A battery plant needs a robot gripper that lifts two lithium packs side by side from a flat table and carries them to the next line. The packs in a pair may differ in size, but they stand with their rear long sides in line. They may be pressed only on their long sides, because live terminals stand on top. A dropped pack is a fire risk: losing air or power must not release one, and one that slips must still not fall. The robot must be told when a pack is present and gripped.

The tool works indoors in clean, dry air. It bolts to the arm's adapter plate: six M10 screws in three rows 115 mm apart, 260 mm across, and two 10 mm dowels 152 mm apart on the centre line. The arm brings air at 4 to 6 bar and 24 V DC, fused at 2 A.

The maker is a small automation builder. It has no money for moulds or patterns, and one fitter assembles each tool without jigs.

| Item | Target or limit |
|---|---|
| Yearly volume | 30 |
| Payload | 2 packs of 20 kg |
| Pack width between pressed sides | 160 to 245 mm |
| Pack height; length | 220 to 300 mm; 300 to 380 mm |
| Pitch of the packs on the table | 420 mm |
| Pack out of place, in height or across its width | 4 mm either way |
| Hold before slipping | at least 4 times the pack's weight |
| Force on a pack's side | 1,200 N at most |
| Clear space over the tallest pack | at least 10 mm |
| Each gripping movement | within 1 s |
| Size in plan | 900 x 750 mm at most |
| Reach below the mounting face | 500 mm at most |
| Mass without packs | 65 kg at most |
| Cost to build | 12,000 euros at most |

**Design reasoning**

Heights are measured from the base plate's top face, which is the mounting face.

**What a 20 kg pack asks for**

1. **Grip: 980 N.** A pack weighs 20 x 9.81 = 196 N, so four times its weight is 785 N. With an assumed friction of 0.5 on two belted faces, the clamp force must also be 785 N. I set 980 N, which holds five times the weight and stays under 1,200 N.
2. **Travel: 100 mm.** The pads stand 255 mm apart open and 155 mm closed. That leaves 5 mm on each side of the widest pack and 5 mm of stroke beyond the narrowest.

**Two packs, two independent stations**

3. **Separate drives.** One jaw bar across both stations would press only the wider pack. Each station therefore has its own jaw and cylinder, on a shared base at 420 mm pitch.
4. **One fixed jaw, one sliding.** Two sliding jaws would centre the pack, but would double the blocks and carriage plates, which would cost more. In return, the pack is drawn about 5 mm across the table.
5. **A lip underneath as the second hold.** A fixed hook can't get under a pack on a flat table. The robot grips, lifts 30 mm, and a hinged flap on the front jaw swings a lip 26 mm under the pack. The lip bears only the front edge, so the clamp's pressure must keep the pack from tipping off it. The swinging lip reaches down to 452 mm. With the pack nominally at 431 mm, the table is then at 461 mm.

**Clamping, and staying clamped**

6. **Air cylinders.** Four electric axes would each need a screw, motor and controller. Air is already at the arm, so the price aim decides for cylinders.
7. **Bore 63 mm, rod 20 mm, pulling to grip.** The annulus is 2,803 mm², so 3.5 bar gives 980 N even when the supply falls to 4 bar. A 50 mm bore with the same rod gives 1,649 mm² x 0.4 MPa = 660 N, which is too little.
8. **Pilot check valves in the cylinder's ports.** No tube holds the gripping air, so a burst hose leaves the pack gripped. The clamp valves vent in their middle position, which shuts the check valves when power is cut.

**A jaw that hangs far below its guides**

9. **Ball rails.** A low pack presses about 200 mm below the cylinder's axis. On plain slides with the same 96 mm bearing spacing, 980 N makes 2,040 N at each end. At a friction of 0.15 the cylinder would have to pull about 600 N more for the same grip.
10. **Two size 25 rails, two blocks on each.** I size for the unregulated opening stroke, 1,870 N at 6 bar, with the jaw against an obstacle at hinge height. That is 1,870 x 0.284 = 530 N m, or 2.8 kN a block if shared equally, against a rating of 26.5 kN.
11. **One rail guides, the other follows.** The inner carriage plate holds its blocks against a wall. The outer plate lets its blocks shift 0.3 mm in their screw holes before tightening, so the fitter needs no alignment jig.
12. **Ribbed front jaw.** Two 9.53 mm ribs are welded to a 10 mm plate. Their tops press on the carriage plates when gripping. An M5 screw through an ear on each holds the jaw square when it opens against something: 530 N m / 60 mm / 2 = 4.4 kN a screw. Grade 8.8 has a proof load of 8.2 kN; the preload must exceed 4.4 kN. The jaw also carries a pole guard, since the fixed one under the clamp's rod would leave the front 89 mm of the widest pack uncovered. It slides 4 mm above the fixed guard and stays 10.5 mm below the coupling.
13. **Hung rear jaw.** Two hangers bridge the rails, and a gusset stiffens each. The pad's lowest 35 mm slopes back 6 mm to lead in a misplaced pack.

**The flap**

14. **Torque.** A whole pack on the lip acts 25.5 mm from the hinge: 196 x 0.0255 = 5 N m, or 7.7 N m at the lip's tip, 39 mm out. A 40 mm cylinder at 4 bar pushes 503 N on a 46.7 mm lever, giving 23 N m. Its 75 mm stroke swings the flap 66 degrees. The blow of a pack that drops up to 9 mm onto the lip has still to be worked out.
15. **Pick height.** The closed lip's pad is at 436 mm and the open lip's lowest point at 426 mm. The pack's underside may lie anywhere between.

**Material and bought parts**

16. **6061-T6 aluminium plate.** The base, 800 x 450 x 20 mm with windows and pockets, weighs about (7.2 - 1.0 - 0.6) dm³ x 2.7 = 15 kg. The same shape in steel would weigh 44 kg and take most of the allowance.
17. **Bought:** rails, cylinders, valves, fittings, sensors, rod ends, bushes and belting.

**Tubes and leads**

- Four valves stand on a manifold at the base's left end. 8 mm tubes run along the front edge to the flaps and the rear edge to the clamps. Free loops at the front follow the jaws.
- Leads end in M8 plugs at two distributors. Eight coils at 125 mA and two 20 mA pack sensors draw 1.04 A if all are on at once. With the switches, the total is 1.3 A at most.
- A pack sensor and a grip switch at each station report to the robot.

**Making 30 a year**

- Base plate: routed, drilled and tapped, then anodised.
- Other plates, brackets, leaves and hangers: milled from aluminium, then anodised. Castings would need patterns.
- Front jaw: laser-cut ribs TIG welded to a milled plate, their tops milled flush with the jaw's edge, then anodised.
- Pins: turned and ground from C45 bar. The link is turned and the stop dog milled from the same steel.
- Tail bracket and sensor strap: laser cut from 5052 sheet; the tail bracket is also bent.
- Pole guards: routed from phenolic laminate. The jaw's guard hangs from a milled aluminium bar.
- Dowels and seat walls set positions, which saves the fitter's time.

**Assembly**

1. Push the rails against their seats' walls and tighten them. Add the stop brackets.
2. Fit the clamp cylinders with feet, check valves and tail brackets.
3. Fit hangers with gussets, then rear jaws, sensors, regulators and pads.
4. Build each front jaw with its inner blocks, pad, guard bar, hinges and flap.
5. Slide the outer blocks onto their rails, run the jaw in from the front, and screw it to them and to the cylinder's link.
6. Fit the flap cylinder and stop dog, then the jaw's pole guard and the fixed one.
7. Fit the valve bank, distributors, tubes and leads.

For service, bleed buttons release trapped air. Stops keep the blocks on their rails while the link is undone. The link's screw lies behind the flap cylinder's bracket, which must come off first.

**Check against the brief**

| Target | Verdict |
|---|---|
| 30 a year | Met: no piece needs a mould or pattern |
| 20 kg a station | Met by calculation: the grip holds 980 N at the assumed friction, against 196 N |
| Width 160 to 245 mm | Met: 155 to 255 mm |
| Height 220 to 300 mm | Met; the lowest pack has about 115 mm of front pad |
| Length 300 to 380 mm, pitch 420 mm | Met: 40 mm between the longest packs |
| 4 mm out of place | Met by calculation, with 1 mm to spare: 5 mm in height; 5 mm forward and 11 mm back for the widest pack |
| 4 times the weight | 5 times by calculation; friction to be tested |
| 1,200 N on a side | Met by calculation: 980 N as set. The regulator ends at 4 bar, so left wide open it gives 2,803 mm² x 0.4 MPa = 1,121 N; one that passed the full 6 bar would give 1,680 N. Its highest pressure has to be measured, as 1,200 N / 2,803 mm² allows only 0.428 MPa. So has the jaw's blow on the pack at 150 mm/s; if it passes 1,200 N, the jaw must close more slowly |
| 10 mm over the pack | Met: 12 mm with the pack 4 mm high |
| Movement within 1 s | 0.67 s at 150 mm/s and 0.51 s at 130 degrees/s; to be tested |
| 900 x 750 mm | Met as drawn: 810 x about 655 mm; to be checked with the rod locks, which may add 95 mm at most |
| 500 mm below the face | Met: 452 mm, during the flap's swing |
| 65 kg | Estimated at 51 kg; to be weighed |
| Held without air or power | To be tested; the check valves shut the gripping air in |
| A slipping pack is caught | Not met: caught only while the clamp still presses and the flap's cylinder holds air; to be tested |
| Adapter, air and 24 V supply | Met: M10 holes 115 and 260 mm apart, dowels 152 mm; 3.5 bar needed, of 4; 1.3 A at most, of 2 A |
| Pack and grip signals | Met as drawn: the sensor looks at least 11 mm below the lowest pack's top; the switch makes at 3 bar, 841 N |
| Pressed only on the long sides | Met as drawn: a gripped pack clears the lip by 1 mm or more, and the guards by 12 mm |
| 12,000 euros | Not costed; to be priced before release, locks included; served by air drives, one sliding jaw a station and plate without tooling |

**Weak spots, and what must change**

- The flap has no latch or check valve of its own, so a pulled flap tube loses the second hold. A cylinder that locks mechanically with its rod fully out must replace the plain one; its length has to be checked. Its valve must vent in the middle position, since air shut in there could keep the lock open, and its opening coil must stay on while the flap is open.
- The lip can't hold a pack alone. The widest pack's weight acts about 110 mm behind the lip's middle, and the clamp must balance 196 x 0.11 = 22 N m. If the clamp loses all its pressure, the pack can tip off. Each clamp cylinder must get a spring-applied rod lock, set once the jaw grips, so that the jaws still brace the lowest pack with 22 N m / 0.115 m = 190 N. Its length, release air and price have to be worked out.
- The opening stroke has no regulator. A flap driven against an obstacle would load the rails more and strain its cylinder, so the robot must open the jaws in free space. The buyer has yet to confirm that; otherwise the opening lines need regulators too.

The model that follows has neither the two locks nor the flaps' vented valves. All three hold up its release, since without them a pack could fall.

design.py (build123d, millimetres) builds the pieces and their assembly, and ends with product, the parts list, where each made piece names the folder of its shop programs. Its other words: bodies: what moves as one, the first standing still; joins: how the copies of a body hold; joints: a tree, each at 0 in the pose drawn; stops: copies that meet at the end of a range; loops: pins that close a linkage; cables: drawn only; order: each copy with the way it comes from, and how far; show: about six seconds of the product at work; stands: false if it is held, hung or bolted down; mounted: what a wall, door or bench holds; part_of: the larger machine; carries: the load of its use; yearly: how many are made in a year; spec: the ratings, loads, sizes and flows of such a product; drives: what moves each axis; tools: tool points with their payload. Part 1 of 3:

FILE: design.py
"""Twin-station pneumatic gripper for battery packs.

Each station pinches a pack between a fixed rear jaw and a front jaw that slides on two ball rails;
the robot lifts the pack 30 mm, and a flap at the front jaw's foot swings its lip under it.
Heights are measured from the base plate's top face, widths from the middle of a station.
"""
import math
from functools import cache

from build123d import *


UP, DOWN, FRONT, REAR, LEFT, RIGHT = (0, 0, 1), (0, 0, -1), (0, -1, 0), (0, 1, 0), (-1, 0, 0), (1, 0, 0)
ABOVE, BELOW = (Align.CENTER, Align.CENTER, Align.MIN), (Align.CENTER, Align.CENTER, Align.MAX)
SIDES = (-1, 1)

# Metric screws, by thread size
PITCH = {3: 0.5, 4: 0.7, 5: 0.8, 6: 1, 8: 1.25, 10: 1.5, 16: 1.5}
TAP_DRILL = {4: 3.3, 5: 4.2, 6: 5, 8: 6.8, 10: 8.5, 16: 14.5}
CLEARANCE = {4: 4.5, 5: 5.5, 6: 6.6, 8: 9, 10: 11}
COUNTERBORE = {4: 8, 5: 10, 6: 11, 8: 15, 10: 18}
SINK = {4: 5, 5: 5.4, 6: 6.4, 8: 8.4, 10: 10.4}
CAP_HEAD = {3: (5.5, 2.5), 4: (7, 3), 5: (8.5, 4), 6: (10, 5), 8: (13, 6), 10: (16, 8)}  # head, key
RUN_OUT = 2  # pitches of tap drill under a blind thread
LEAD_IN = 0.5
DOWEL_D, DOWEL_L, DOWEL_DEPTH, REAM_STOCK, REAM_RUN_OUT = 5, 16, 9, 0.2, 1
DOWEL_TIGHT, DOWEL_SLIP = 4.98, 5.03  # reamers: an m6 dowel is pressed into the first hole, and has 0.02 to 0.04 of play in the second
G18, G14, G38 = 9.73, 13.16, 16.66  # ISO 228 pipe threads
TUBE_D, PILOT_D, HOSE_D, LEAD_D = 8, 4, 12, 3

# Layout
TOP = 620  # base plate's top face over the floor
STATION_X = 210
RAIL_X = (111, 331)  # from the middle of the base
BASE_L, BASE_W, BASE_T, BASE_R, BASE_CHAMFER = 800, 450, 20, 12, 1
JAW_Y, JAW_W, PLATE_T = -135, 300, 10  # front jaw's outer face, open
PACK_KG = 20  # a pack is 160 to 245 wide and 220 to 300 high

# Size 25 ball rail with low blocks
RAIL_L, RAIL_W, RAIL_H, RAIL_WAIST, RAIL_PITCH, RAIL_HOLES, RAIL_SINK = 420, 23, 22, 16, 60, 7, 9
SEAT_DEPTH, SEAT_PLAY = 2, 0.1  # a rail or block is pushed against its seat's datum wall while its screws are tightened
RAIL_Y, RAIL_Z = -14, SEAT_DEPTH - BASE_T
RAIL_SCREWS = [(0, RAIL_PITCH * (k - RAIL_HOLES // 2), -RAIL_H) for k in range(RAIL_HOLES)]
BLOCK_L, BLOCK_STEEL_L, BLOCK_W, BLOCK_H, BLOCK_GAP, BLOCK_PITCH, BLOCK_THREAD, NIPPLE_Z = 84, 58, 48, 36, 5.5, 35, 8, -29.5
BLOCK_Y = 48  # two blocks a rail, the rear one
BLOCK_SCREWS = [(a * BLOCK_PITCH / 2, b * BLOCK_PITCH / 2, -BLOCK_H) for a in SIDES for b in SIDES]

# Carriage plates. The inner one holds its blocks in line and guides the jaw; on the outer one they find their own place, and are screwed on last.
SEAT_FLOAT = 0.5
INNER_SEAT, OUTER_SEAT = (-BLOCK_W / 2, BLOCK_W / 2 + SEAT_PLAY), (-BLOCK_W / 2 - SEAT_FLOAT, BLOCK_W / 2 + SEAT_FLOAT)
CARRIAGE_W, CARRIAGE_R = 100, 2
CARRIAGE_L = 180
CARRIAGE_Y, CARRIAGE_Z = JAW_Y + PLATE_T / 2, RAIL_Z - BLOCK_H  # floor of the blocks' seat
JAW_SCREW_PITCH = 22
DOG_X, DOG_Y, DOG_PITCH = 37, 75, 14
CARRIAGE_BLOCK_SCREWS = [(x, s * BLOCK_Y + y, -PLATE_T) for s in SIDES for x, y, _ in BLOCK_SCREWS]
CARRIAGE_JAW_SCREWS = [(k * JAW_SCREW_PITCH, 0, 0) for k in (-1, 0, 1)]
CARRIAGE_DOWELS = [(s * JAW_SCREW_PITCH / 2, 0, -PLATE_T) for s in SIDES]
CARRIAGE_DOG_SCREWS = [(a * DOG_X, DOG_Y + b * DOG_PITCH / 2, -PLATE_T) for a in SIDES for b in SIDES]

# ISO 15552 clamp cylinder, 63 x 100
CLAMP_BORE, CLAMP_STROKE, CLAMP_E, CLAMP_L, CLAMP_CAP, CLAMP_TG, CLAMP_THREAD = 63, 100, 75, 221, 40.5, 56.5, 16
CLAMP_COLLAR, CLAMP_NOSE, CLAMP_TAIL, CLAMP_ROD, CLAMP_WH, CLAMP_AM = 45, 27, 4, 20, 37, 32
CLAMP_Y, CLAMP_Z = 152, -70  # mounting face and axis
CLAMP_SCREWS = [(a * CLAMP_TG / 2, b * CLAMP_TG / 2) for a in SIDES for b in SIDES]
CLAMP_PORTS = (CLAMP_CAP / 2, CLAMP_L - CLAMP_CAP / 2)
SWITCH_BEYOND = 3  # a reed switch makes within 5 of the piston's magnet, so these make in the last 2 of the stroke
CLAMP_SWITCHES = [CLAMP_L / 2 + s * (CLAMP_STROKE / 2 + SWITCH_BEYOND) for s in SIDES]  # jaw open, and shut on no pack
SLOT_FLOOR, SLOT_W, SLOT_H, SLOT_MOUTH, SLOT_SCREW_Z = 32.5, 6.5, 2.5, 5.2, -9

# Speed controller in each port of the flap cylinder
THROTTLE_THREAD, THROTTLE_FLATS, THROTTLE_SEAT, THROTTLE_D, THROTTLE_H, THROTTLE_REACH = 6.5, 13, 3, 18, 17, 26
THROTTLE_AXIS = THROTTLE_SEAT + THROTTLE_H / 2

# Pilot check valve in each port of the clamp cylinder, and the switch that senses the grip
CHECK_THREAD, CHECK_FLATS, CHECK_SEAT, CHECK_W, CHECK_H, CHECK_REACH, CHECK_HEEL, CHECK_BOSS, COLLET = 9, 22, 3, 26, 24, 44, 14, 5, 6
CHECK_AXIS, CHECK_TOP, CHECK_PILOT_Z = CHECK_SEAT + CHECK_H / 2, CHECK_SEAT + CHECK_H, 21.5
CHECK_INLET, CHECK_GAUGE = (CHECK_REACH, 0, CHECK_AXIS), (0, -CHECK_W / 2 - CHECK_BOSS, CHECK_AXIS)
CHECK_BRANCH, CHECK_PILOT = ((x, -CHECK_W / 2 - COLLET, CHECK_PILOT_Z) for x in (19, 31))
PRESSURE_SWITCH_D, PRESSURE_SWITCH_L, REFERENCE_FITTING_H = 18, 46, 16.7
GRIP_SWITCH_LEAD = (PRESSURE_SWITCH_D / 2, 0, 36)

# Hinge and flap
HINGE_X, HINGE_Y, HINGE_Z = 76, -132, -354
HINGE_PIN_D, HINGE_PIN_L, PIN_PLAY, PIN_CHAMFER, GROOVE_PLAY = 8, 52, 0.04, 0.8, 0.05
BUSH_OD, BUSH_L, BUSH_FLANGE, BUSH_WALL = 10, 5.5, 15, 1
TONGUE_W, TONGUE_DROP, KNUCKLES_W, KNUCKLE_T, KNUCKLE_R, SIDE_PLAY, CORNER_R = 12, 11, 40, 18, 8, 0.2, 3.5
KNUCKLE_GAP = TONGUE_W + 2 * (BUSH_WALL + SIDE_PLAY)
LEAF_T, LEAF_W, LEAF_TOP, LEAF_BOTTOM, LEAF_CLIP = 12, 58, 60, 12, 23
LEAF_FACE = JAW_Y - LEAF_T - HINGE_Y
LEAF_SCREWS = [(-22, 53), (0, 53), (-22, 26), (22, 26)]  # outward and upward from the pin's middle
LEAF_DOWELS = [(-22, 40), (10, 26)]  # blind from the back: they put both hinges on one axis
FLAP_Y, FLAP_Z, FLAP_H, FLAP_CLIP = HINGE_Y - KNUCKLE_T / 2, -371, 60, 20
FLAP_OUTLINE = [(-JAW_W / 2, -FLAP_H, 1), (JAW_W / 2, -FLAP_H, 1), (JAW_W / 2, -FLAP_CLIP), (JAW_W / 2 - FLAP_CLIP, 0),
                (FLAP_CLIP - JAW_W / 2, 0), (-JAW_W / 2, -FLAP_CLIP)]
LOWER_LEAF_W, LOWER_LEAF_BOTTOM = 48, -55
LOWER_LEAF_SEAT = FLAP_Z - HINGE_Z
LOWER_LEAF_STEP = LOWER_LEAF_SEAT + SIDE_PLAY
LOWER_LEAF_SCREWS = [(s * 17, KNUCKLE_T / 2, z) for s in SIDES for z in (-24, -48)]
LEAF_DOWEL_L, LEAF_DOWEL_OUT, LEAF_DOWEL_DEPTH = 12, 5, 6  # blind in the flap's back: they set the forks' pitch
LOWER_LEAF_DOWELS = [(x, PLATE_T - KNUCKLE_T / 2, -36) for x, _, _ in LOWER_LEAF_SCREWS[::2]]
LOWER_LEAF_OUTLINE = [(-LOWER_LEAF_W / 2, LOWER_LEAF_BOTTOM, 2), (LOWER_LEAF_W / 2, LOWER_LEAF_BOTTOM, 2),
                      (LOWER_LEAF_W / 2, LOWER_LEAF_SEAT - CORNER_R), (KNUCKLES_W / 2, LOWER_LEAF_SEAT - CORNER_R, CORNER_R),
                      (KNUCKLES_W / 2, KNUCKLE_T / 2), (KNUCKLE_GAP / 2, KNUCKLE_T / 2),
                      (KNUCKLE_GAP / 2, LOWER_LEAF_SEAT - CORNER_R, CORNER_R), (-KNUCKLE_GAP / 2, LOWER_LEAF_SEAT - CORNER_R, CORNER_R),
                      (-KNUCKLE_GAP / 2, KNUCKLE_T / 2), (-KNUCKLES_W / 2, KNUCKLE_T / 2),
                      (-KNUCKLES_W / 2, LOWER_LEAF_SEAT - CORNER_R, CORNER_R), (-LOWER_LEAF_W / 2, LOWER_LEAF_SEAT - CORNER_R)]
LIP_DEPTH, LIP_ROOT, LIP_H, LIP_T, LIP_LEAD, LIP_HEEL, LIP_SCREW_H = 38, 10, 32, 6, 3, 5, 25  # section
LIP_DROP = 14  # its closed pad lies 12 below the rear jaw and 10 below the open lip, so a pack is picked with 5 to spare up and down
LIP_SCREWS = [(x, 0, LIP_SCREW_H) for x in (-140, -70, 70, 140)]
LUG_Y, LUG_Z = -177, -412  # rod end's pin
LUG_W, LUG_T, LUG_TOP, LUG_CLIP, LUG_EARS_W, LUG_EAR_H, LUG_NOSE, LUG_BEVEL = 64, 8, 14, 5, 38, 26, 12, 5
LUG_BACK, LUG_BOTTOM = FLAP_Y - LUG_Y, FLAP_Z - FLAP_H - LUG_Z
LUG_OUTLINE = [(-LUG_W / 2, LUG_BOTTOM, 1), (LUG_W / 2, LUG_BOTTOM, 1), (LUG_W / 2, LUG_TOP - LUG_CLIP), (LUG_W / 2 - LUG_CLIP, LUG_TOP),
               (LUG_CLIP - LUG_W / 2, LUG_TOP), (-LUG_W / 2, LUG_TOP - LUG_CLIP)]
LUG_SCREWS = [(s * 25.5, LUG_BACK - LUG_T, z) for s in SIDES for z in (5, -12)]
FLAP_LEAF_HOLES = [(s * HINGE_X + x, 0, z - LOWER_LEAF_SEAT) for s in SIDES for x, _, z in LOWER_LEAF_SCREWS]
FLAP_DOWELS = [(s * HINGE_X + x, PLATE_T, z - LOWER_LEAF_SEAT) for s in SIDES for x, _, z in LOWER_LEAF_DOWELS]
FLAP_LIP_SCREWS = [(x, 0, z - FLAP_H - LIP_DROP) for x, _, z in LIP_SCREWS]
FLAP_LUG_HOLES = [(x, 0, z + LUG_Z - FLAP_Z) for x, _, z in LUG_SCREWS]

# Round flap cylinder, 40 x 75, with an M12 x 1.25 ball rod end
PIVOT_Y, PIVOT_Z, PIN_D = -187, -72, 12
LUG_PIN_L, PIVOT_PIN_L = 50, 54
E_CLIP = {HINGE_PIN_D: (6, 12, 0.7), PIN_D: (9, 18.5, 1.1)}  # DIN 6799: groove, outside, thickness
SWING_BORE, SWING_STROKE, SWING_D, SWING_FLATS, SWING_CAP, SWING_ROD = 40, 75, 42, 38, 25, 14
SWING_TANG_W, SWING_TANG_R, SWING_START, SWING_END, SWING_NOSE_D, SWING_NOSE_L = 20, 14, 17, 190, 30, 14
SWING_PORTS = (SWING_START + SWING_CAP / 2, SWING_END - SWING_CAP / 2)
SWING_SWITCHES = [(SWING_START + SWING_END + s * SWING_STROKE) / 2 for s in SIDES]  # over the piston's magnet: flap open, and closed
SWING_BANDS = [z + s * 9 for z, s in zip(SWING_SWITCHES, SIDES)]
ROD_END_H, ROD_END_BALL_W, ROD_END_BALL_D, ROD_END_THREAD, ROD_END_ENGAGED, ROD_THREAD_L = 50, 16, 22.2, 22, 18, 27
LUG_GAP = ROD_END_BALL_W + 2 * SIDE_PLAY
SWING_SPAN = math.hypot(LUG_Y - PIVOT_Y, LUG_Z - PIVOT_Z)
SWING_LEAN = math.degrees(math.atan2(LUG_Y - PIVOT_Y, PIVOT_Z - LUG_Z))
SWING_TIP = SWING_SPAN - ROD_END_H + ROD_END_ENGAGED
FLAP_ARM, FLAP_POST = math.hypot(LUG_Y - HINGE_Y, LUG_Z - HINGE_Z), math.hypot(PIVOT_Y - HINGE_Y, PIVOT_Z - HINGE_Z)
FLAP_CLOSED, FLAP_OPEN = (math.degrees(math.acos((FLAP_ARM ** 2 + FLAP_POST ** 2 - span ** 2) / (2 * FLAP_ARM * FLAP_POST)))
                          for span in (SWING_SPAN, SWING_SPAN - SWING_STROKE))
FLAP_SWING = round(FLAP_CLOSED - FLAP_OPEN, 2)  # the whole stroke, from bumper to bumper

# Drive plate, pivot bracket and link
DRIVE_W, DRIVE_T, DRIVE_TOP, DRIVE_BOTTOM, DRIVE_CLIP = 76, 20, 34, -38, 12
DRIVE_OUTLINE = [(-DRIVE_W / 2, DRIVE_BOTTOM, 3), (DRIVE_W / 2, DRIVE_BOTTOM, 3), (DRIVE_W / 2, DRIVE_TOP - DRIVE_CLIP), (DRIVE_W / 2 - DRIVE_CLIP, DRIVE_TOP),
                 (DRIVE_CLIP - DRIVE_W / 2, DRIVE_TOP), (-DRIVE_W / 2, DRIVE_TOP - DRIVE_CLIP)]
DRIVE_SCREWS = [(s * 30, -DRIVE_T, z) for s in SIDES for z in (-8, -28)]
BRACKET_W, BRACKET_TOP, BRACKET_BOTTOM, BRACKET_NOSE, BRACKET_THROAT = 46, 21, -12, 16, 19
BRACKET_BACK, BRACKET_GAP = JAW_Y - DRIVE_T - PIVOT_Y, SWING_TANG_W + 2 * SIDE_PLAY
BRACKET_SCREWS = [(s * 16.5, -BRACKET_NOSE, 14) for s in SIDES]
BRACKET_DOWELS = [(x, BRACKET_BACK, -5) for x, _, _ in BRACKET_SCREWS]  # they take the flap cylinder's thrust
DRIVE_BRACKET_HOLES, DRIVE_DOWELS = ([(x, -DRIVE_T, z + PIVOT_Z - CLAMP_Z) for x, _, z in points] for points in (BRACKET_SCREWS, BRACKET_DOWELS))
LINK_D, LINK_L, LINK_FLATS, LINK_FLAT_L, LINK_FRONT_THREAD, LINK_REAR_THREAD = 25, 72, 22, 16, 22, 24
SPIGOT_D, SPIGOT_PLAY, SPIGOT_L, SPIGOT_SEAT = 16, 0.06, 3, 3.5
FLOAT_SOCKET, FLOAT_CASE, FLOAT_D, FLOAT_NECK, FLOAT_STUD, FLOAT_THREAD = 20, 30, 41, 6, 28, 24
FLOAT_Y = CLAMP_Y - CLAMP_WH - CLAMP_STROKE - 12

# Front jaw
JAW_Z, JAW_H = CARRIAGE_Z - PLATE_T, 274
TONGUE_TOP = JAW_Z - JAW_H - HINGE_Z - 0.5  # the hinges' tongues reach back under the jaw
NOTCH_R = 15
JAW_OUTLINE = [(-JAW_W / 2, -JAW_H, 1), (JAW_W / 2, -JAW_H, 1), (JAW_W / 2, 0), (NOTCH_R, 0), (NOTCH_R, CLAMP_Z - JAW_Z - NOTCH_R, 12),
               (-NOTCH_R, CLAMP_Z - JAW_Z - NOTCH_R, 12), (-NOTCH_R, 0), (-JAW_W / 2, 0)]
LIGHT_D, LIGHT_X, LIGHT_TOP, LIGHT_PITCH = 38, 107, -56, 58
JAW_LIGHT_HOLES = [(c * LIGHT_X, 0, LIGHT_TOP - r * LIGHT_PITCH) for c in (-1, 0, 1) for r in range(4) if c or r]
JAW_EDGE_X = sorted({s * (abs(x - STATION_X) + e) for s in SIDES for x in RAIL_X for e, _, _ in CARRIAGE_JAW_SCREWS})  # serves either station
JAW_EDGE_HOLES, JAW_EDGE_THREAD = [(x, PLATE_T / 2, 0) for x in JAW_EDGE_X], 14
JAW_DOWELS = [(x, PLATE_T / 2, 0) for x in sorted({s * (abs(x - STATION_X) + e) for s in SIDES for x in RAIL_X for e, _, _ in CARRIAGE_DOWELS})]
JAW_DRIVE_HOLES = [(x, 0, z + CLAMP_Z - JAW_Z) for x, _, z in DRIVE_SCREWS]
JAW_LEAF_HOLES, JAW_LEAF_DOWELS = ([(s * (HINGE_X + x), 0, z + HINGE_Z - JAW_Z) for s in SIDES for x, z in points] for points in (LEAF_SCREWS, LEAF_DOWELS))
RIB_T, RIB_H, RIB_TOP, RIB_BOTTOM, RIB_CLIP = 9.53, 223, 43, 35, 12  # square roots under the TIG fillets
# An ear at each rib's top is screwed up to its carriage plate, and holds the jaw square when it opens against an obstacle
RIB_EAR, RIB_EAR_H, RIB_EAR_R, RIB_SCREW_Y = 56, 21, 2, -50
RIB_OUTLINE = [(0, 0), (-RIB_EAR, 0), (-RIB_EAR, -RIB_EAR_H), (-RIB_TOP, -RIB_EAR_H, RIB_EAR_R), (-RIB_BOTTOM, RIB_CLIP - RIB_H),
               (RIB_CLIP - RIB_BOTTOM, -RIB_H), (0, -RIB_H)]
RIB_SCREWS = [(0, RIB_SCREW_Y, -RIB_EAR_H)]
INNER_RIB_HOLES, OUTER_RIB_HOLES = ([(s * (abs(x - STATION_X) - HINGE_X), JAW_Y + RIB_SCREW_Y - CARRIAGE_Y, -PLATE_T) for s in SIDES] for x in RAIL_X)  # serve either station
SEAT_STOCK = 1  # the ribs' tops carry the clamp's moment into the carriages: they are milled flush with the jaw's edge after welding
TOE_H, TOE_T, TOE_LEAD = 11, 5, 1.5  # guards the pad's lower edge and stays behind its face
TOE_SCREWS = [(x, 0, 6) for x in (-127.5, -42.5, 42.5, 127.5)]
JAW_TOE_SCREWS = [(x, 0, z - JAW_H) for x, _, z in TOE_SCREWS]

# Pads of ribbed belting, cut to size and punched by its supplier. They lie straight on the jaws, and the ribs are cut away under the screws' heads.
PAD_Z, PAD_T, PAD_BACK, PAD_GROOVE, PAD_PITCH, PAD_HOLE, PAD_SCREW_X = -120, 6, 3, 2.4, 6, 9, 138
PAD_GROOVES = JAW_W // PAD_PITCH - 1
FRONT_PAD_H, REAR_PAD_H, LIP_PAD_H, LIP_PAD_T = 206, 304, LIP_DEPTH - LIP_ROOT - 1, 3
FRONT_PAD_SCREWS = [(c * PAD_SCREW_X, 0, -20 - 60 * k) for c in (-1, 0, 1) for k in range(4) if c or k == 3]
REAR_PAD_SCREWS = [(s * PAD_SCREW_X, 0, -20 - 90 * k) for s in SIDES for k in range(3)]
# The rear pad follows a ramp at its jaw's foot, so that its edge lies 6 behind its face and a pack is led in
RAMP_H, RAMP_ANGLE, RAMP_SCREW = 35, 10, 16
RAMP_LEAN = math.radians(RAMP_ANGLE)
RAMP_DEPTH, RAMP_OUT = RAMP_H * math.tan(RAMP_LEAN), (0, -math.cos(RAMP_LEAN), -math.sin(RAMP_LEAN))
RAMP_SCREWS = [(c * PAD_SCREW_X, RAMP_SCREW * math.sin(RAMP_LEAN), RAMP_H - REAR_PAD_H - RAMP_SCREW * math.cos(RAMP_LEAN)) for c in (-1, 0, 1)]
JAW_PAD_HOLES = [(x, 0, z + PAD_Z - JAW_Z) for x, _, z in FRONT_PAD_SCREWS]

# Rear jaw, hung from two blocks that bridge the rails
REAR_Y, REAR_Z, REAR_NOTCH_W, REAR_NOTCH_H = CLAMP_Y - PLATE_T, -46, 152, 72
REAR_H = REAR_Z - PAD_Z + REAR_PAD_H
REAR_OUTLINE = [(-JAW_W / 2, -REAR_H, 1), (JAW_W / 2, -REAR_H, 1), (JAW_W / 2, 0), (REAR_NOTCH_W / 2, 0), (REAR_NOTCH_W / 2, -REAR_NOTCH_H, 8),
                (-REAR_NOTCH_W / 2, -REAR_NOTCH_H, 8), (-REAR_NOTCH_W / 2, 0), (-JAW_W / 2, 0)]
HANGER_X, HANGER_W, HANGER_L, HANGER_H, HANGER_SLOT_W, HANGER_SLOT_H = 110, 86, 70, 46, 48, 24
HANGER_BASE_SCREWS = [(s * 33, y, -HANGER_H) for s in SIDES for y in (12, HANGER_L - 12)]
HANGER_DOWELS = [(x, HANGER_L / 2, 0) for x, _, _ in HANGER_BASE_SCREWS[::2]]
HANGER_GUSSET_SCREWS = [(0, y, -HANGER_SLOT_H) for y in (22, 52)]
HANGER_JAW_Z = -36
HANGER_JAW_HOLES, HANGER_JAW_DOWELS = [(s * 16, 0, HANGER_JAW_Z) for s in SIDES], [(0, 0, HANGER_JAW_Z)]
GUSSET_T, GUSSET_H, GUSSET_HEEL, EDGE_THREAD = 12, 264, 22, 16
GUSSET_OUTLINE = [(0, 0), (0, -GUSSET_H), (GUSSET_HEEL, -GUSSET_H, 3), (HANGER_L, -GUSSET_HEEL, 3), (HANGER_L, 0)]
GUSSET_TOP_HOLES = [(0, y, 0) for _, y, _ in HANGER_GUSSET_SCREWS]
GUSSET_JAW_HOLES = [(0, 0, -34 - 100 * k) for k in range(3)]
GUSSET_LIGHT_HOLES = [(31, -66, 36), (27, -106, 30), (21, -164, 24), (17, -200, 16)]  # y, z, diameter
REAR_HANGER_SCREWS = [(s * HANGER_X + x, 0, z - BASE_T - REAR_Z) for s in SIDES for x, _, z in HANGER_JAW_HOLES]
REAR_GUSSET_SCREWS = [(s * HANGER_X, 0, z - BASE_T - HANGER_H - REAR_Z) for s in SIDES for _, _, z in GUSSET_JAW_HOLES]
REAR_DOWEL, REAR_SLOT = ((s * HANGER_X, PLATE_T, HANGER_JAW_Z - BASE_T - REAR_Z) for s in SIDES)
REAR_SLOT_TRAVEL = 2  # takes up the hangers' pitch
REAR_PAD_HOLES, REAR_RAMP_HOLES = ([(x, y, z + PAD_Z - REAR_Z) for x, y, z in points] for points in (REAR_PAD_SCREWS, RAMP_SCREWS))
EYE_Z, EYE_D, EYE_L, EYE_HOLE = -226, 12, 50, 14
REAR_PAD_EYE = [(0, 0, EYE_Z - PAD_Z)]
REAR_LIGHT_HOLES = [(x, 0, z) for x in (0, 68) for z in (EYE_Z - REAR_Z, -124)]
REAR_WINDOW_W, REAR_WINDOW_H = 84, 58
REAR_WINDOWS = [(s * 50, 0, z) for s in SIDES for z in (-238, -308)]
STRAP_L, STRAP_W, STRAP_T, STRAP_R, STRAP_SLOT, STRAP_HOLE = 74, 28, 3.04, 3, 4, EYE_D + 0.5
STRAP_SCREWS = [(s * 30, STRAP_T, 0) for s in SIDES]
REAR_STRAP_HOLES = [(x, 0, EYE_Z - REAR_Z) for x, _, _ in STRAP_SCREWS]
REGULATOR_X, REGULATOR_Z, REGULATOR_W, REGULATOR_T, REGULATOR_H = -51, -158, 26, 22, 44  # sets the grip
REGULATOR_SCREWS = [(s * 8.5, REGULATOR_T, s * 14) for s in SIDES]
REAR_REGULATOR_HOLES = [(REGULATOR_X + x, 0, REGULATOR_Z - REAR_Z + z) for x, _, z in REGULATOR_SCREWS]

# Cylinder foot, tail bracket and pole guard
FOOT_W, FOOT_T, FOOT_L, FOOT_TOP, FOOT_BOTTOM = 76, 12, 44, -BASE_T - CLAMP_Z, -40
FOOT_BASE_SCREWS = [(s * 25, -34, FOOT_TOP - FOOT_T) for s in SIDES]
FOOT_DOWELS = [(s * 10, -24, FOOT_TOP) for s in SIDES]
FOOT_CYLINDER_SCREWS = [(x, -FOOT_T, z) for x, z in CLAMP_SCREWS]
SOLE_W, SOLE_T = 32, 10  # carries the guard, and leaves a key's way to the foot's screws
FOOT_GUARD_HOLES = [(s * 9, -31, FOOT_BOTTOM) for s in SIDES]
GUARD_W, GUARD_L, GUARD_T, GUARD_R, GUARD_Y = 140, 154, 5, 8, -18
GUARD_BORE, GUARD_SINK = 9, 2.7  # the screws' heads lie below the face that looks at the pack's poles
GUARD_SCREWS = [(x, y - GUARD_Y, -GUARD_T) for x, y, _ in FOOT_GUARD_HOLES]
# A second guard hangs from a bar on the front jaw. It slides between the fixed guard and the coupling, and covers the front of a wide pack
BAR_D, BAR_H, BAR_Z, BAR_THREAD, BAR_RELIEF_W, BAR_RELIEF = 18, 12, -101, 9, 84, 1  # the relief clears the tips of the drive plate's screws
BAR_SCREWS = [(s * 55, 0, BAR_H / 2) for s in SIDES]
BAR_GUARD_HOLES = [(s * 35, 12, 0) for s in SIDES]  # far enough back for a key to pass the front pad
JAW_BAR_SCREWS = [(x, 0, z + BAR_Z - JAW_Z) for x, _, z in BAR_SCREWS]
JAW_GUARD_L, JAW_GUARD_GAP = 114, 1
JAW_GUARD_SCREWS = [(x, y, -GUARD_T) for x, y, _ in BAR_GUARD_HOLES]
TAIL_W, TAIL_T, TAIL_R, TAIL_L, TAIL_H, TAIL_SLOT = 76, 3.04, 4, 191, 108, 3
TAIL_Y, TAIL_HOLE = CLAMP_Y + CLAMP_L, CLAMP_COLLAR + 1
TAIL_BASE_SCREWS = [(s * 23, -161, TAIL_T) for s in SIDES]
TAIL_CYLINDER_SCREWS = [(x, TAIL_T, CLAMP_Z + z) for x, z in CLAMP_SCREWS]

# The jaw runs out its stroke on the cylinder's cushions. These stops stand just clear of the dog,
# and keep the blocks on their rails while the link is undone
DOG_W, DOG_L, DOG_H, DOG_THREAD = 20, 26, 24, 12
DOG_HOLES = [(0, s * DOG_PITCH / 2, 0) for s in SIDES]
STOP_W, STOP_L, STOP_H, STOP_POST, STOP_FOOT, STOP_Z, STOP_REACH, STOP_SCREW_L, STOP_TIP, STOP_CLEAR = 22, 46, 29, 14, 7, -20, 14, 42, 6, 1
STOP_SCREWS = [(0, y, -STOP_FOOT) for y in (24, 39)]
STOP_X = RAIL_X[0] + DOG_X
STOP_Y = [CARRIAGE_Y + DOG_Y + CLAMP_STROKE / 2 + s * ((CLAMP_STROKE + DOG_L) / 2 + STOP_CLEAR + STOP_REACH) for s in SIDES]

# Valve bank and distributors
BANK_X, BANK_Y, VALVE_PITCH = -331, 22, 23
MANIFOLD_L, MANIFOLD_W, MANIFOLD_H, GALLERY_Y, GALLERY_Z, GAUGE_X = 114, 61, 24, 20, 11, 46
MANIFOLD_SCREWS = [(a * 52, b * 10, MANIFOLD_H) for a in SIDES for b in SIDES]
VALVE_X = [VALVE_PITCH * (k - 1.5) for k in range(4)]
VALVE_W, VALVE_L, VALVE_H, VALVE_PORT, PILOT_L, COIL_L, PLUG_H = 22, 67, 35, 11.25, 14, 29, 30
CENTRING_L = 20  # the springs that centre the spool lengthen the body at the rear
VALVE_SCREWS = [(-7, 27, VALVE_H), (7, -27, VALVE_H)]
FITTING_H, ELBOW_AXIS, ELBOW_REACH, TUBE_IN = 21, 17.5, 30, 12
BOX_X, BOX_Y, BOX_L, BOX_W, BOX_H = -344, (152, 196), 108, 36, 20
SOCKET_PITCH, SOCKET_BOSS, SOCKET_D, SOCKET_THREAD, LEAD_PLUG_H = 18, 2, 8, 6.5, 25  # M8 x 1, A-coded, IEC 61076-2-104
BOX_SCREWS = [(s * 2 * SOCKET_PITCH, 0, BOX_H) for s in SIDES]
BOX_SOCKETS = [(SOCKET_PITCH * (c - 2.5), r * SOCKET_PITCH / 2, BOX_H + SOCKET_BOSS) for r in SIDES for c in range(6)]
TIE_BUNDLE, TIE_WIDE_BUNDLE, TIE_W, TIE_T, TIE_EYE, TIE_REACH = 16.4, 20, 4.8, 1.3, 11, 15.5

# Base plate
WINDOW_X, WINDOW_L, WINDOW_W, MIDDLE_WINDOW, WINDOW_R = 220, 106, 160, 124, 8
BASE_WINDOWS = [(-WINDOW_X, WINDOW_L, WINDOW_W), (0, MIDDLE_WINDOW, MIDDLE_WINDOW), (WINDOW_X, WINDOW_L, WINDOW_W)]
POCKET_DEPTH, POCKET_R = 12, 16
BASE_POCKETS = [(0, -148, 170, 114), (0, 148, 96, 114), *[(s * 236, -138, 144, 80) for s in SIDES]]  # x, y, length, width
FRONT_WAY_Y, FRONT_TUBE_X, FRONT_TUBE_D, FRONT_LEAD_X, FRONT_LEAD_D = -200, 252, 22, 226, 16
REAR_WAY_X, REAR_WAY_Y, REAR_WAY_D = 63, 142, 24
WAY_R = 3  # tubes and leads bend over a rounded mouth, in place of a grommet
BASE_WAYS = [(s * x, y, d) for s in SIDES for x, y, d in ((FRONT_TUBE_X, FRONT_WAY_Y, FRONT_TUBE_D), (FRONT_LEAD_X, FRONT_WAY_Y, FRONT_LEAD_D),
             (STATION_X - REAR_WAY_X, REAR_WAY_Y, REAR_WAY_D), (STATION_X + REAR_WAY_X, REAR_WAY_Y, REAR_WAY_D))]
# The adapter to the arm's ISO 9409-1 flange comes with the arm. It takes six M10 screws, and two dowels 10 m6 locate it.
BASE_ADAPTER_HOLES = [(s * 130, k * 115, 0) for s in SIDES for k in (-1, 0, 1)]
ADAPTER_DOWEL_D, BASE_ADAPTER_DOWELS = 10, [(0, s * 76, 0) for s in SIDES]  # reamed H7
BASE_RAIL_SEATS = [sorted((s * (x - RAIL_W / 2), s * (x + RAIL_W / 2 + SEAT_PLAY))) for s in SIDES for x in RAIL_X]  # the datum walls are the inner ones
BASE_RAIL_HOLES = [(s * x, RAIL_Y + y, 0) for s in SIDES for x in RAIL_X for _, y, _ in RAIL_SCREWS]
BASE_FOOT_HOLES = [(s * STATION_X + x, CLAMP_Y + y, 0) for s in SIDES for x, y, _ in FOOT_BASE_SCREWS]
BASE_TAIL_HOLES = [(s * STATION_X + x, TAIL_Y + y, 0) for s in SIDES for x, y, _ in TAIL_BASE_SCREWS]
BASE_EARTH_HOLE = (352, 178, 0)  # M6, left bare for the robot's bonding strap
BASE_BANK_HOLES = [(BANK_X + x, BANK_Y + y, 0) for x, y, _ in MANIFOLD_SCREWS] + [(BOX_X + x, y, 0) for y in BOX_Y for x, _, _ in BOX_SCREWS]
BASE_HANGER_HOLES = [(s * STATION_X + h * HANGER_X + x, CLAMP_Y + y, -BASE_T) for s in SIDES for h in SIDES for x, y, _ in HANGER_BASE_SCREWS]
BASE_STOP_HOLES = [(s * STOP_X, face + way * y, -BASE_T) for s in SIDES for face, way in zip(STOP_Y, SIDES) for _, y, _ in STOP_SCREWS]
BASE_DOWELS = [(s * STATION_X + x, CLAMP_Y + y, -BASE_T) for s in SIDES
               for x, y in [(h * HANGER_X + x, y) for h in SIDES for x, y, _ in HANGER_DOWELS] + [(x, y) for x, y, _ in FOOT_DOWELS]]
BASE_THREAD = 14.5


def upper_leaf_outline(hand):
    """Counter-clockwise from the front; hand is 1 for the right leaf and -1 for the left."""
    w, t = LEAF_W / 2, TONGUE_W / 2
    corners = [(-t, -TONGUE_DROP), (t, -TONGUE_DROP), (t, LEAF_BOTTOM, CORNER_R), (w, LEAF_BOTTOM, 1), (w, LEAF_TOP - LEAF_CLIP),
               (w - LEAF_CLIP, LEAF_TOP), (-w, LEAF_TOP, 1), (-w, LEAF_BOTTOM, 1), (-t, LEAF_BOTTOM, CORNER_R)]
    return [(hand * x, *rest) for x, *rest in corners[::hand]]


def upper_leaf_screws(hand):
    return [(hand * x, LEAF_FACE, z) for x, z in LEAF_SCREWS]


def upper_leaf_dowels(hand):
    return [(hand * x, LEAF_FACE + LEAF_T, z) for x, z in LEAF_DOWELS]


# Features that many pieces share
def at(point, normal, x_dir=None):
    """The place at a point of a face, with z pointing out of the face."""
    return Plane(origin=point, x_dir=x_dir, z_dir=normal).location


def on(points, normal):
    return Locations(*[at(p, normal) for p in points])


def outline(corners):
    """A face through corners (u, v); a third number rounds that corner."""
    with BuildSketch() as shape:
        Polygon(*[c[:2] for c in corners], align=None)
        for u, v, *radius in corners:
            if radius:
                fillet(shape.vertices().sort_by_distance((u, v, 0))[0], radius[0])
    return shape.sketch


def drilled(points, normal, d, depth):
    with on(points, normal):
        Cylinder(d / 2, depth, align=BELOW, mode=Mode.SUBTRACT)


def counterbored(points, normal, thread, depth):
    drilled(points, normal, CLEARANCE[thread], depth)
    drilled(points, normal, COUNTERBORE[thread], SINK[thread])


def blind_tapped(points, normal, thread, depth):
    drilled(points, normal, thread, depth)
    drilled(points, normal, TAP_DRILL[thread], depth + RUN_OUT * PITCH[thread])


def lead_in(points, normal, d, size=LEAD_IN):
    with on(points, normal):
        Cone(d / 2, d / 2 + size, size, align=BELOW, mode=Mode.SUBTRACT)


def dowel_holes(points, normal, depth, d=DOWEL_SLIP, run_out=REAM_RUN_OUT):
    """Reamed; a machine reamer leaves the drill's last millimetre."""
    drilled(points, normal, d, depth)
    drilled(points, normal, DOWEL_D - REAM_STOCK, depth + run_out)
    lead_in(points, normal, d)


def pin_hole(d, width):
    """Reamed H7 along x, through the origin."""
    drilled([(width / 2, 0, 0)], RIGHT, d, width)
    lead_in([(width / 2, 0, 0)], RIGHT, d)
    lead_in([(-width / 2, 0, 0)], LEFT, d)


def guide_seat(walls, floor, way, length):
    """A groove along y between two walls, with a lead-in; it opens upward if way is 1, and downward if it is -1."""
    (a, b), mouth = walls, floor + way * SEAT_DEPTH
    throat = mouth - way * LEAD_IN
    with BuildSketch(Plane.XZ) as section:
        Polygon((a, floor), (b, floor), (b, throat), (b + LEAD_IN, mouth), (a - LEAD_IN, mouth), (a, throat), align=None)
    extrude(section.sketch, amount=length / 2, both=True, mode=Mode.SUBTRACT)


def hexagon(flats, start, height):
    """A hexagon prism on the z axis."""
    with BuildSketch(Plane.XY.offset(start)) as section:
        RegularPolygon(flats / 2, 6, major_radius=False)
    return extrude(section.sketch, amount=height, mode=Mode.PRIVATE)


def turned(*steps):
    """Round steps (diameter, from, to) on the z axis."""
    for d, a, b in steps:
        with Locations((0, 0, min(a, b))):
            Cylinder(d / 2, abs(b - a), align=ABOVE)


# Made pieces
@cache
def make_base_plate():
    with BuildPart() as base:
        with BuildSketch():
            RectangleRounded(BASE_L, BASE_W, BASE_R)
            for x, length, width in BASE_WINDOWS:
                with Locations((x, 0)):
                    RectangleRounded(length, width, WINDOW_R, mode=Mode.SUBTRACT)
            for x, y, d in BASE_WAYS:
                with Locations((x, y)):
                    Circle(d / 2, mode=Mode.SUBTRACT)
        extrude(amount=-BASE_T)
        chamfer(base.edges().group_by(Axis.Z)[-1], BASE_CHAMFER)
        fillet([edge for edge in base.edges().group_by(Axis.Z)[0] if edge.is_closed], WAY_R)
        with BuildSketch(Plane.XY.offset(-BASE_T)):
            for x, y, length, width in BASE_POCKETS:
                with Locations((x, y)):
                    RectangleRounded(length, width, POCKET_R)
        extrude(amount=POCKET_DEPTH, mode=Mode.SUBTRACT)
        for walls in BASE_RAIL_SEATS:
            guide_seat(walls, RAIL_Z, -1, BASE_W)
        drilled(BASE_ADAPTER_HOLES, UP, 10, BASE_T)
        drilled(BASE_ADAPTER_DOWELS, UP, ADAPTER_DOWEL_D, BASE_T)
        lead_in(BASE_ADAPTER_DOWELS, UP, ADAPTER_DOWEL_D)
        drilled(BASE_FOOT_HOLES, UP, 8, BASE_T)
        drilled([*BASE_RAIL_HOLES, *BASE_TAIL_HOLES, BASE_EARTH_HOLE], UP, 6, BASE_T)
        blind_tapped(BASE_BANK_HOLES, UP, 4, BASE_THREAD)
        blind_tapped(BASE_HANGER_HOLES, DOWN, 8, BASE_THREAD)
        blind_tapped(BASE_STOP_HOLES, DOWN, 5, BASE_THREAD)
        dowel_holes(BASE_DOWELS, DOWN, DOWEL_DEPTH, run_out=0)
    return base.part


def carriage_plate(walls, dog_screws, rib_holes):
    with BuildPart() as plate:
        with BuildSketch(Plane.XY.offset(SEAT_DEPTH)):
            RectangleRounded(CARRIAGE_W, CARRIAGE_L, CARRIAGE_R)
        extrude(amount=-PLATE_T - SEAT_DEPTH)
        guide_seat(walls, 0, 1, CARRIAGE_L)
        counterbored(CARRIAGE_BLOCK_SCREWS, DOWN, 6, PLATE_T)
        if dog_screws:
            counterbored(dog_screws, DOWN, 5, PLATE_T + SEAT_DEPTH)
        counterbored(CARRIAGE_JAW_SCREWS, UP, 5, PLATE_T)
        drilled(CARRIAGE_JAW_SCREWS, DOWN, COUNTERBORE[5], SEAT_DEPTH)
        dowel_holes(CARRIAGE_DOWELS, DOWN, PLATE_T)
        drilled(rib_holes, DOWN, 5, PLATE_T + SEAT_DEPTH)
    return plate.part


@cache
def make_carriage_plate():
    return carriage_plate(INNER_SEAT, CARRIAGE_DOG_SCREWS, INNER_RIB_HOLES)


@cache
def make_outer_carriage_plate():
    return carriage_plate(OUTER_SEAT, [], OUTER_RIB_HOLES)


@cache
def make_front_jaw():
    with BuildPart() as jaw:
        with BuildSketch(Plane.XZ):
            add(outline(JAW_OUTLINE))
        extrude(amount=PLATE_T, dir=REAR)
        drilled(JAW_LIGHT_HOLES, FRONT, LIGHT_D, PLATE_T)
        drilled(JAW_DRIVE_HOLES, FRONT, 8, PLATE_T)
        drilled(JAW_LEAF_HOLES, FRONT, 5, PLATE_T)
        dowel_holes(JAW_LEAF_DOWELS, FRONT, PLATE_T)
        drilled(JAW_PAD_HOLES, FRONT, 4, PLATE_T)
        counterbored(JAW_TOE_SCREWS + JAW_BAR_SCREWS, FRONT, 4, PLATE_T)
        blind_tapped(JAW_EDGE_HOLES, UP, 5, JAW_EDGE_THREAD)
        dowel_holes(JAW_DOWELS, UP, DOWEL_L / 2, DOWEL_TIGHT, run_out=0)
    return jaw.part


@cache
def make_rib():
    with BuildPart() as rib:
        with BuildSketch(Plane.YZ):
            add(outline(RIB_OUTLINE))
        extrude(amount=RIB_T / 2, both=True)
        drilled(RIB_SCREWS, DOWN, CLEARANCE[5], RIB_EAR_H)
    return rib.part


@cache
def make_drive_plate():
    with BuildPart() as plate:
        with BuildSketch(Plane.XZ):
            add(outline(DRIVE_OUTLINE))
        extrude(amount=DRIVE_T, dir=FRONT)
        drilled(DRIVE_SCREWS, FRONT, CLEARANCE[8], DRIVE_T)
        drilled(DRIVE_BRACKET_HOLES, FRONT, 5, DRIVE_T)
        dowel_holes(DRIVE_DOWELS, FRONT, DOWEL_DEPTH)
        counterbored([(0, -DRIVE_T, 0)], FRONT, 10, DRIVE_T)
        drilled([(0, 0, 0)], REAR, SPIGOT_D, SPIGOT_SEAT)
        lead_in([(0, 0, 0)], REAR, SPIGOT_D)
    return plate.part


@cache
def make_pivot_bracket():
    with BuildPart() as bracket:
        with Locations((0, -BRACKET_NOSE, BRACKET_BOTTOM)):
            Box(BRACKET_W, BRACKET_NOSE + BRACKET_BACK, BRACKET_TOP - BRACKET_BOTTOM, align=(Align.CENTER, Align.MIN, Align.MIN))
            Box(BRACKET_GAP, BRACKET_NOSE + BRACKET_THROAT, BRACKET_TOP - BRACKET_BOTTOM, align=(Align.CENTER, Align.MIN, Align.MIN), mode=Mode.SUBTRACT)
        chamfer(bracket.edges().group_by(Axis.Y)[0], LEAD_IN)
        counterbored(BRACKET_SCREWS, FRONT, 5, BRACKET_NOSE + BRACKET_BACK)
        dowel_holes(BRACKET_DOWELS, REAR, DOWEL_L / 2, DOWEL_TIGHT)
        pin_hole(PIN_D, BRACKET_W)
    return bracket.part


def upper_leaf(hand):
    with BuildPart() as leaf:
        with BuildSketch(Plane.XZ.offset(-LEAF_FACE)):
            add(outline(upper_leaf_outline(hand)))
        extrude(amount=LEAF_T, dir=REAR)
        with Locations((0, LEAF_FACE, -TONGUE_DROP)):
            Box(TONGUE_W, KNUCKLE_T / 2 - LEAF_FACE, TONGUE_DROP + TONGUE_TOP, align=(Align.CENTER, Align.MIN, Align.MIN))
        fillet(leaf.edges().filter_by(Axis.X).group_by(Axis.Z)[0], KNUCKLE_R)
        counterbored(upper_leaf_screws(hand), FRONT, 5, LEAF_T)
        dowel_holes(upper_leaf_dowels(hand), REAR, DOWEL_L / 2, DOWEL_TIGHT)
        pin_hole(BUSH_OD, TONGUE_W)
    return leaf.part


@cache
def make_right_upper_leaf():
    return upper_leaf(1)


@cache
def make_left_upper_leaf():
    return upper_leaf(-1)


@cache
def make_lower_leaf():
    with BuildPart() as leaf:
        with BuildSketch(Plane.XZ):
            add(outline(LOWER_LEAF_OUTLINE))
        extrude(amount=KNUCKLE_T / 2, both=True)
        fillet(leaf.edges().filter_by(Axis.X).group_by(Axis.Z)[-1], KNUCKLE_R)
        with Locations((0, -KNUCKLE_T / 2, LOWER_LEAF_STEP)):  # seat for the flap
            Box(LOWER_LEAF_W, PLATE_T, FLAP_H, align=(Align.CENTER, Align.MIN, Align.MAX), mode=Mode.SUBTRACT)
        counterbored(LOWER_LEAF_SCREWS, REAR, 5, KNUCKLE_T)
        dowel_holes(LOWER_LEAF_DOWELS, FRONT, KNUCKLE_T - PLATE_T, DOWEL_TIGHT)
        pin_hole(HINGE_PIN_D, KNUCKLES_W)
    return leaf.part


@cache
def make_flap():
    with BuildPart() as flap:
        with BuildSketch(Plane.XZ):
            add(outline(FLAP_OUTLINE))
        extrude(amount=PLATE_T, dir=REAR)
        drilled(FLAP_LEAF_HOLES + FLAP_LUG_HOLES, FRONT, 5, PLATE_T)
        counterbored(FLAP_LIP_SCREWS, FRONT, 6, PLATE_T)
        dowel_holes(FLAP_DOWELS, REAR, LEAF_DOWEL_DEPTH)
    return flap.part


@cache
def make_lip():
    with BuildPart() as lip:
        with BuildSketch(Plane.YZ):
            Polygon((0, LIP_HEEL), (LIP_HEEL, 0), (LIP_DEPTH - LIP_LEAD, 0), (LIP_DEPTH, LIP_LEAD), (LIP_DEPTH, LIP_T), (LIP_ROOT, LIP_T),
                    (LIP_ROOT, LIP_H), (0, LIP_H), align=None)
        extrude(amount=JAW_W / 2, both=True)
        drilled(LIP_SCREWS, FRONT, 6, LIP_ROOT)
    return lip.part


@cache
def make_flap_lug():
    with BuildPart() as lug:
        with Locations((0, -LUG_NOSE, 0)):
            Box(LUG_EARS_W, LUG_NOSE + LUG_BACK, LUG_EAR_H, align=(Align.CENTER, Align.MIN, Align.CENTER))
            Box(LUG_GAP, LUG_NOSE + LUG_BACK, LUG_EAR_H, align=(Align.CENTER, Align.MIN, Align.CENTER), mode=Mode.SUBTRACT)
        chamfer(lug.edges().group_by(Axis.Y)[0].filter_by(Axis.X), LUG_BEVEL)
        with BuildSketch(Plane.XY.offset(-LUG_EAR_H / 2)):  # lead-in for the rod end's ball
            with Locations((0, -LUG_NOSE)):
                Trapezoid(LUG_GAP + 2 * LEAD_IN, LEAD_IN, 45, align=(Align.CENTER, Align.MIN))
        extrude(amount=LUG_EAR_H, mode=Mode.SUBTRACT)
        with BuildSketch(Plane.XZ.offset(-LUG_BACK)):
            add(outline(LUG_OUTLINE))
        extrude(amount=LUG_T, dir=FRONT)
        drilled(LUG_SCREWS, FRONT, CLEARANCE[5], LUG_T)
        pin_hole(PIN_D, LUG_EARS_W)
    return lug.part


def clip_pin(d, length, span):
    """A ground pin along z, with a groove for a DIN 6799 ring on each side of the span that it holds."""
    groove, width = E_CLIP[d][0], E_CLIP[d][2] + GROOVE_PLAY
    with BuildPart() as pin:
        Cylinder((d - PIN_PLAY) / 2, length)
        chamfer(pin.edges().filter_by(GeomType.CIRCLE), PIN_CHAMFER)
        with Locations(*[(0, 0, s * (span / 2 + SIDE_PLAY + width / 2)) for s in SIDES]):
            Cylinder(d, width, mode=Mode.SUBTRACT)
            Cylinder(groove / 2, width)
    return pin.part


@cache
def make_hinge_pin():
    return clip_pin(HINGE_PIN_D, HINGE_PIN_L, KNUCKLES_W)


@cache
def make_lug_pin():
    return clip_pin(PIN_D, LUG_PIN_L, LUG_EARS_W)


@cache
def make_pivot_pin():
    return clip_pin(PIN_D, PIVOT_PIN_L, BRACKET_W)


@cache
def make_link():
    with BuildPart() as link:
        turned((LINK_D, 0, LINK_L), (SPIGOT_D - SPIGOT_PLAY, -SPIGOT_L, 0))
        ends = link.edges().filter_by(GeomType.CIRCLE).group_by(Axis.Z)
        chamfer([ends[0][0], ends[1].sort_by(SortBy.RADIUS)[-1], ends[-1][0]], LEAD_IN)
        with Locations(*[(s * LINK_FLATS, 0, LINK_L / 2) for s in SIDES]):
            Box(LINK_FLATS, LINK_D, LINK_FLAT_L, mode=Mode.SUBTRACT)
        blind_tapped([(0, 0, -SPIGOT_L)], DOWN, 10, LINK_FRONT_THREAD)
        blind_tapped([(0, 0, LINK_L)], UP, 16, LINK_REAR_THREAD)
    return link.part


@cache
def make_toe_strip():
    with BuildPart() as strip:
        Box(JAW_W, TOE_T, TOE_H, align=(Align.CENTER, Align.MIN, Align.MIN))
        chamfer(strip.edges().filter_by(Axis.X).group_by(Axis.Z)[0].sort_by(Axis.Y)[-1], TOE_LEAD)
        drilled(TOE_SCREWS, FRONT, 4, TOE_T)
    return strip.part


@cache
def make_rear_jaw():
    with BuildPart() as jaw:
        with BuildSketch(Plane.XZ):
            add(outline(REAR_OUTLINE))
            with Locations(*[(x, z) for x, _, z in REAR_WINDOWS]):
                RectangleRounded(REAR_WINDOW_W, REAR_WINDOW_H, WINDOW_R, mode=Mode.SUBTRACT)
            with Locations(REAR_SLOT[::2]):
                SlotCenterToCenter(REAR_SLOT_TRAVEL, DOWEL_SLIP, mode=Mode.SUBTRACT)
        extrude(amount=PLATE_T, dir=REAR)
        with BuildSketch(Plane(origin=REAR_SLOT, x_dir=RIGHT, z_dir=FRONT)):
            SlotCenterToCenter(REAR_SLOT_TRAVEL, DOWEL_SLIP + 2 * LEAD_IN)
        extrude(amount=LEAD_IN, taper=45, mode=Mode.SUBTRACT)
        with BuildSketch(Plane.YZ):
            Polygon((0, -REAR_H), (RAMP_DEPTH, -REAR_H), (0, RAMP_H - REAR_H), align=None)
        extrude(amount=JAW_W / 2, both=True, mode=Mode.SUBTRACT)
        drilled(REAR_LIGHT_HOLES, FRONT, LIGHT_D, PLATE_T)
        counterbored(REAR_HANGER_SCREWS + REAR_GUSSET_SCREWS, FRONT, 6, PLATE_T)
        drilled(REAR_PAD_HOLES + REAR_STRAP_HOLES + REAR_REGULATOR_HOLES, FRONT, 4, PLATE_T)
        drilled(REAR_RAMP_HOLES, RAMP_OUT, 4, PLATE_T)
        dowel_holes([REAR_DOWEL], REAR, PLATE_T)
    return jaw.part


@cache
def make_hanger():
    with BuildPart() as hanger:
        Box(HANGER_W, HANGER_L, HANGER_H, align=(Align.CENTER, Align.MIN, Align.MAX))
        Box(HANGER_SLOT_W, HANGER_L, HANGER_SLOT_H, align=(Align.CENTER, Align.MIN, Align.MAX), mode=Mode.SUBTRACT)
        counterbored(HANGER_BASE_SCREWS, DOWN, 8, HANGER_H)
        counterbored(HANGER_GUSSET_SCREWS, UP, 6, HANGER_H - HANGER_SLOT_H)
        blind_tapped(HANGER_JAW_HOLES, FRONT, 6, EDGE_THREAD)
        dowel_holes(HANGER_DOWELS, UP, DOWEL_L / 2, DOWEL_TIGHT)
        dowel_holes(HANGER_JAW_DOWELS, FRONT, DOWEL_L / 2, DOWEL_TIGHT)
    return hanger.part

@cache
def make_gusset():
    with BuildPart() as gusset:
        with BuildSketch(Plane.YZ):
            add(outline(GUSSET_OUTLINE))
            for y, z, d in GUSSET_LIGHT_HOLES:
                with Locations((y, z)):
                    Circle(d / 2, mode=Mode.SUBTRACT)
        extrude(amount=GUSSET_T / 2, both=True)
        blind_tapped(GUSSET_TOP_HOLES, UP, 6, EDGE_THREAD)
        blind_tapped(GUSSET_JAW_HOLES, FRONT, 6, EDGE_THREAD)
    return gusset.part


@cache
def make_cylinder_foot():
    with BuildPart() as foot:
        with BuildSketch(Plane.YZ):
            Polygon((0, FOOT_BOTTOM), (0, FOOT_TOP), (-FOOT_L, FOOT_TOP), (-FOOT_L, FOOT_TOP - FOOT_T), (-FOOT_T, FOOT_TOP - FOOT_T), (-FOOT_T, FOOT_BOTTOM), align=None)
        extrude(amount=FOOT_W / 2, both=True)
        with Locations((0, 0, FOOT_BOTTOM)):
            Box(SOLE_W, FOOT_L, SOLE_T, align=(Align.CENTER, Align.MAX, Align.MIN))
        drilled([(0, 0, 0)], REAR, CLAMP_COLLAR, FOOT_T)  # H11, for the ISO 15552 centring collar
        lead_in([(0, 0, 0)], REAR, CLAMP_COLLAR)
        drilled(FOOT_CYLINDER_SCREWS, FRONT, CLEARANCE[8], FOOT_T)
        drilled(FOOT_BASE_SCREWS, DOWN, CLEARANCE[8], FOOT_T)
        drilled(FOOT_GUARD_HOLES, DOWN, 4, SOLE_T)
        dowel_holes(FOOT_DOWELS, UP, DOWEL_L / 2, DOWEL_TIGHT)
    return foot.part


@cache
def make_tail_bracket():
    with BuildPart() as bracket:
        with BuildSketch(Plane.YZ):
            add(outline([(-TAIL_L, 0), (0, 0, TAIL_R), (0, -TAIL_H), (TAIL_T, -TAIL_H), (TAIL_T, TAIL_T, TAIL_R + TAIL_T), (-TAIL_L, TAIL_T)]))
        extrude(amount=TAIL_W / 2, both=True)
        with BuildSketch():
            with Locations(*[(x, y) for x, y, _ in TAIL_BASE_SCREWS]):
                SlotCenterToCenter(TAIL_SLOT, CLEARANCE[6], rotation=90)
        extrude(amount=TAIL_T, mode=Mode.SUBTRACT)
        drilled(TAIL_CYLINDER_SCREWS, REAR, CLEARANCE[8], TAIL_T)
        drilled([(0, TAIL_T, CLAMP_Z)], REAR, TAIL_HOLE, TAIL_T)
    return bracket.part


@cache
def make_pole_guard():
    with BuildPart() as guard:
        with BuildSketch():
            RectangleRounded(GUARD_W, GUARD_L, GUARD_R, align=(Align.CENTER, Align.MAX))
        extrude(amount=-GUARD_T)
        drilled(GUARD_SCREWS, DOWN, CLEARANCE[4], GUARD_T)
        drilled(GUARD_SCREWS, DOWN, GUARD_BORE, GUARD_SINK)
    return guard.part


@cache
def make_guard_bar():
    with BuildPart() as bar:
        Box(GUARD_W, BAR_D, BAR_H, align=(Align.CENTER, Align.MIN, Align.MIN))
        Box(BAR_RELIEF_W, BAR_RELIEF, BAR_H, align=(Align.CENTER, Align.MIN, Align.MIN), mode=Mode.SUBTRACT)
        blind_tapped(BAR_SCREWS, FRONT, 4, BAR_THREAD)
        drilled(BAR_GUARD_HOLES, DOWN, 4, BAR_H)
    return bar.part


@cache
def make_jaw_guard():
    with BuildPart() as guard:
        with BuildSketch():
            with Locations((0, JAW_GUARD_GAP)):
                RectangleRounded(GUARD_W, JAW_GUARD_L, GUARD_R, align=(Align.CENTER, Align.MIN))
        extrude(amount=-GUARD_T)
        drilled(JAW_GUARD_SCREWS, DOWN, CLEARANCE[4], GUARD_T)
        drilled(JAW_GUARD_SCREWS, DOWN, GUARD_BORE, GUARD_SINK)
    return guard.part


@cache
def make_sensor_strap():
    with BuildPart() as strap:
        with BuildSketch(Plane.XZ):
            RectangleRounded(STRAP_L, STRAP_W, STRAP_R)
            Circle(STRAP_HOLE / 2, mode=Mode.SUBTRACT)
            with Locations(*[(x, z) for x, _, z in STRAP_SCREWS]):
                SlotCenterToCenter(STRAP_SLOT, CLEARANCE[4], rotation=90, mode=Mode.SUBTRACT)
        extrude(amount=STRAP_T, dir=REAR)
    return strap.part


@cache
def make_stop_dog():
    with BuildPart() as dog:
        Box(DOG_W, DOG_L, DOG_H, align=ABOVE)
        blind_tapped(DOG_HOLES, DOWN, 5, DOG_THREAD)
    return dog.part


@cache
def make_stop_bracket():
    with BuildPart() as bracket:
        with BuildSketch(Plane.YZ):
            Polygon((0, 0), (0, -STOP_H), (STOP_POST, -STOP_H), (STOP_POST, -STOP_FOOT), (STOP_L, -STOP_FOOT), (STOP_L, 0), align=None)
        extrude(amount=STOP_W / 2, both=True)
        drilled(STOP_SCREWS, DOWN, CLEARANCE[5], STOP_FOOT)
        drilled([(0, 0, STOP_Z)], FRONT, 8, STOP_POST)
    return bracket.part


# Bought pieces
def belt_layer(inner, outer, height, ramp):
    """The side view of what lies between two distances from the belt's back."""
    def line(t):
        bent = [(-t, ramp - height - t * math.tan(RAMP_LEAN / 2)), (RAMP_DEPTH - t / math.cos(RAMP_LEAN), -height)]
        return [(-t, 0), *(bent if ramp else [(-t, -height)])]

    return outline(line(inner) + line(outer)[::-1])
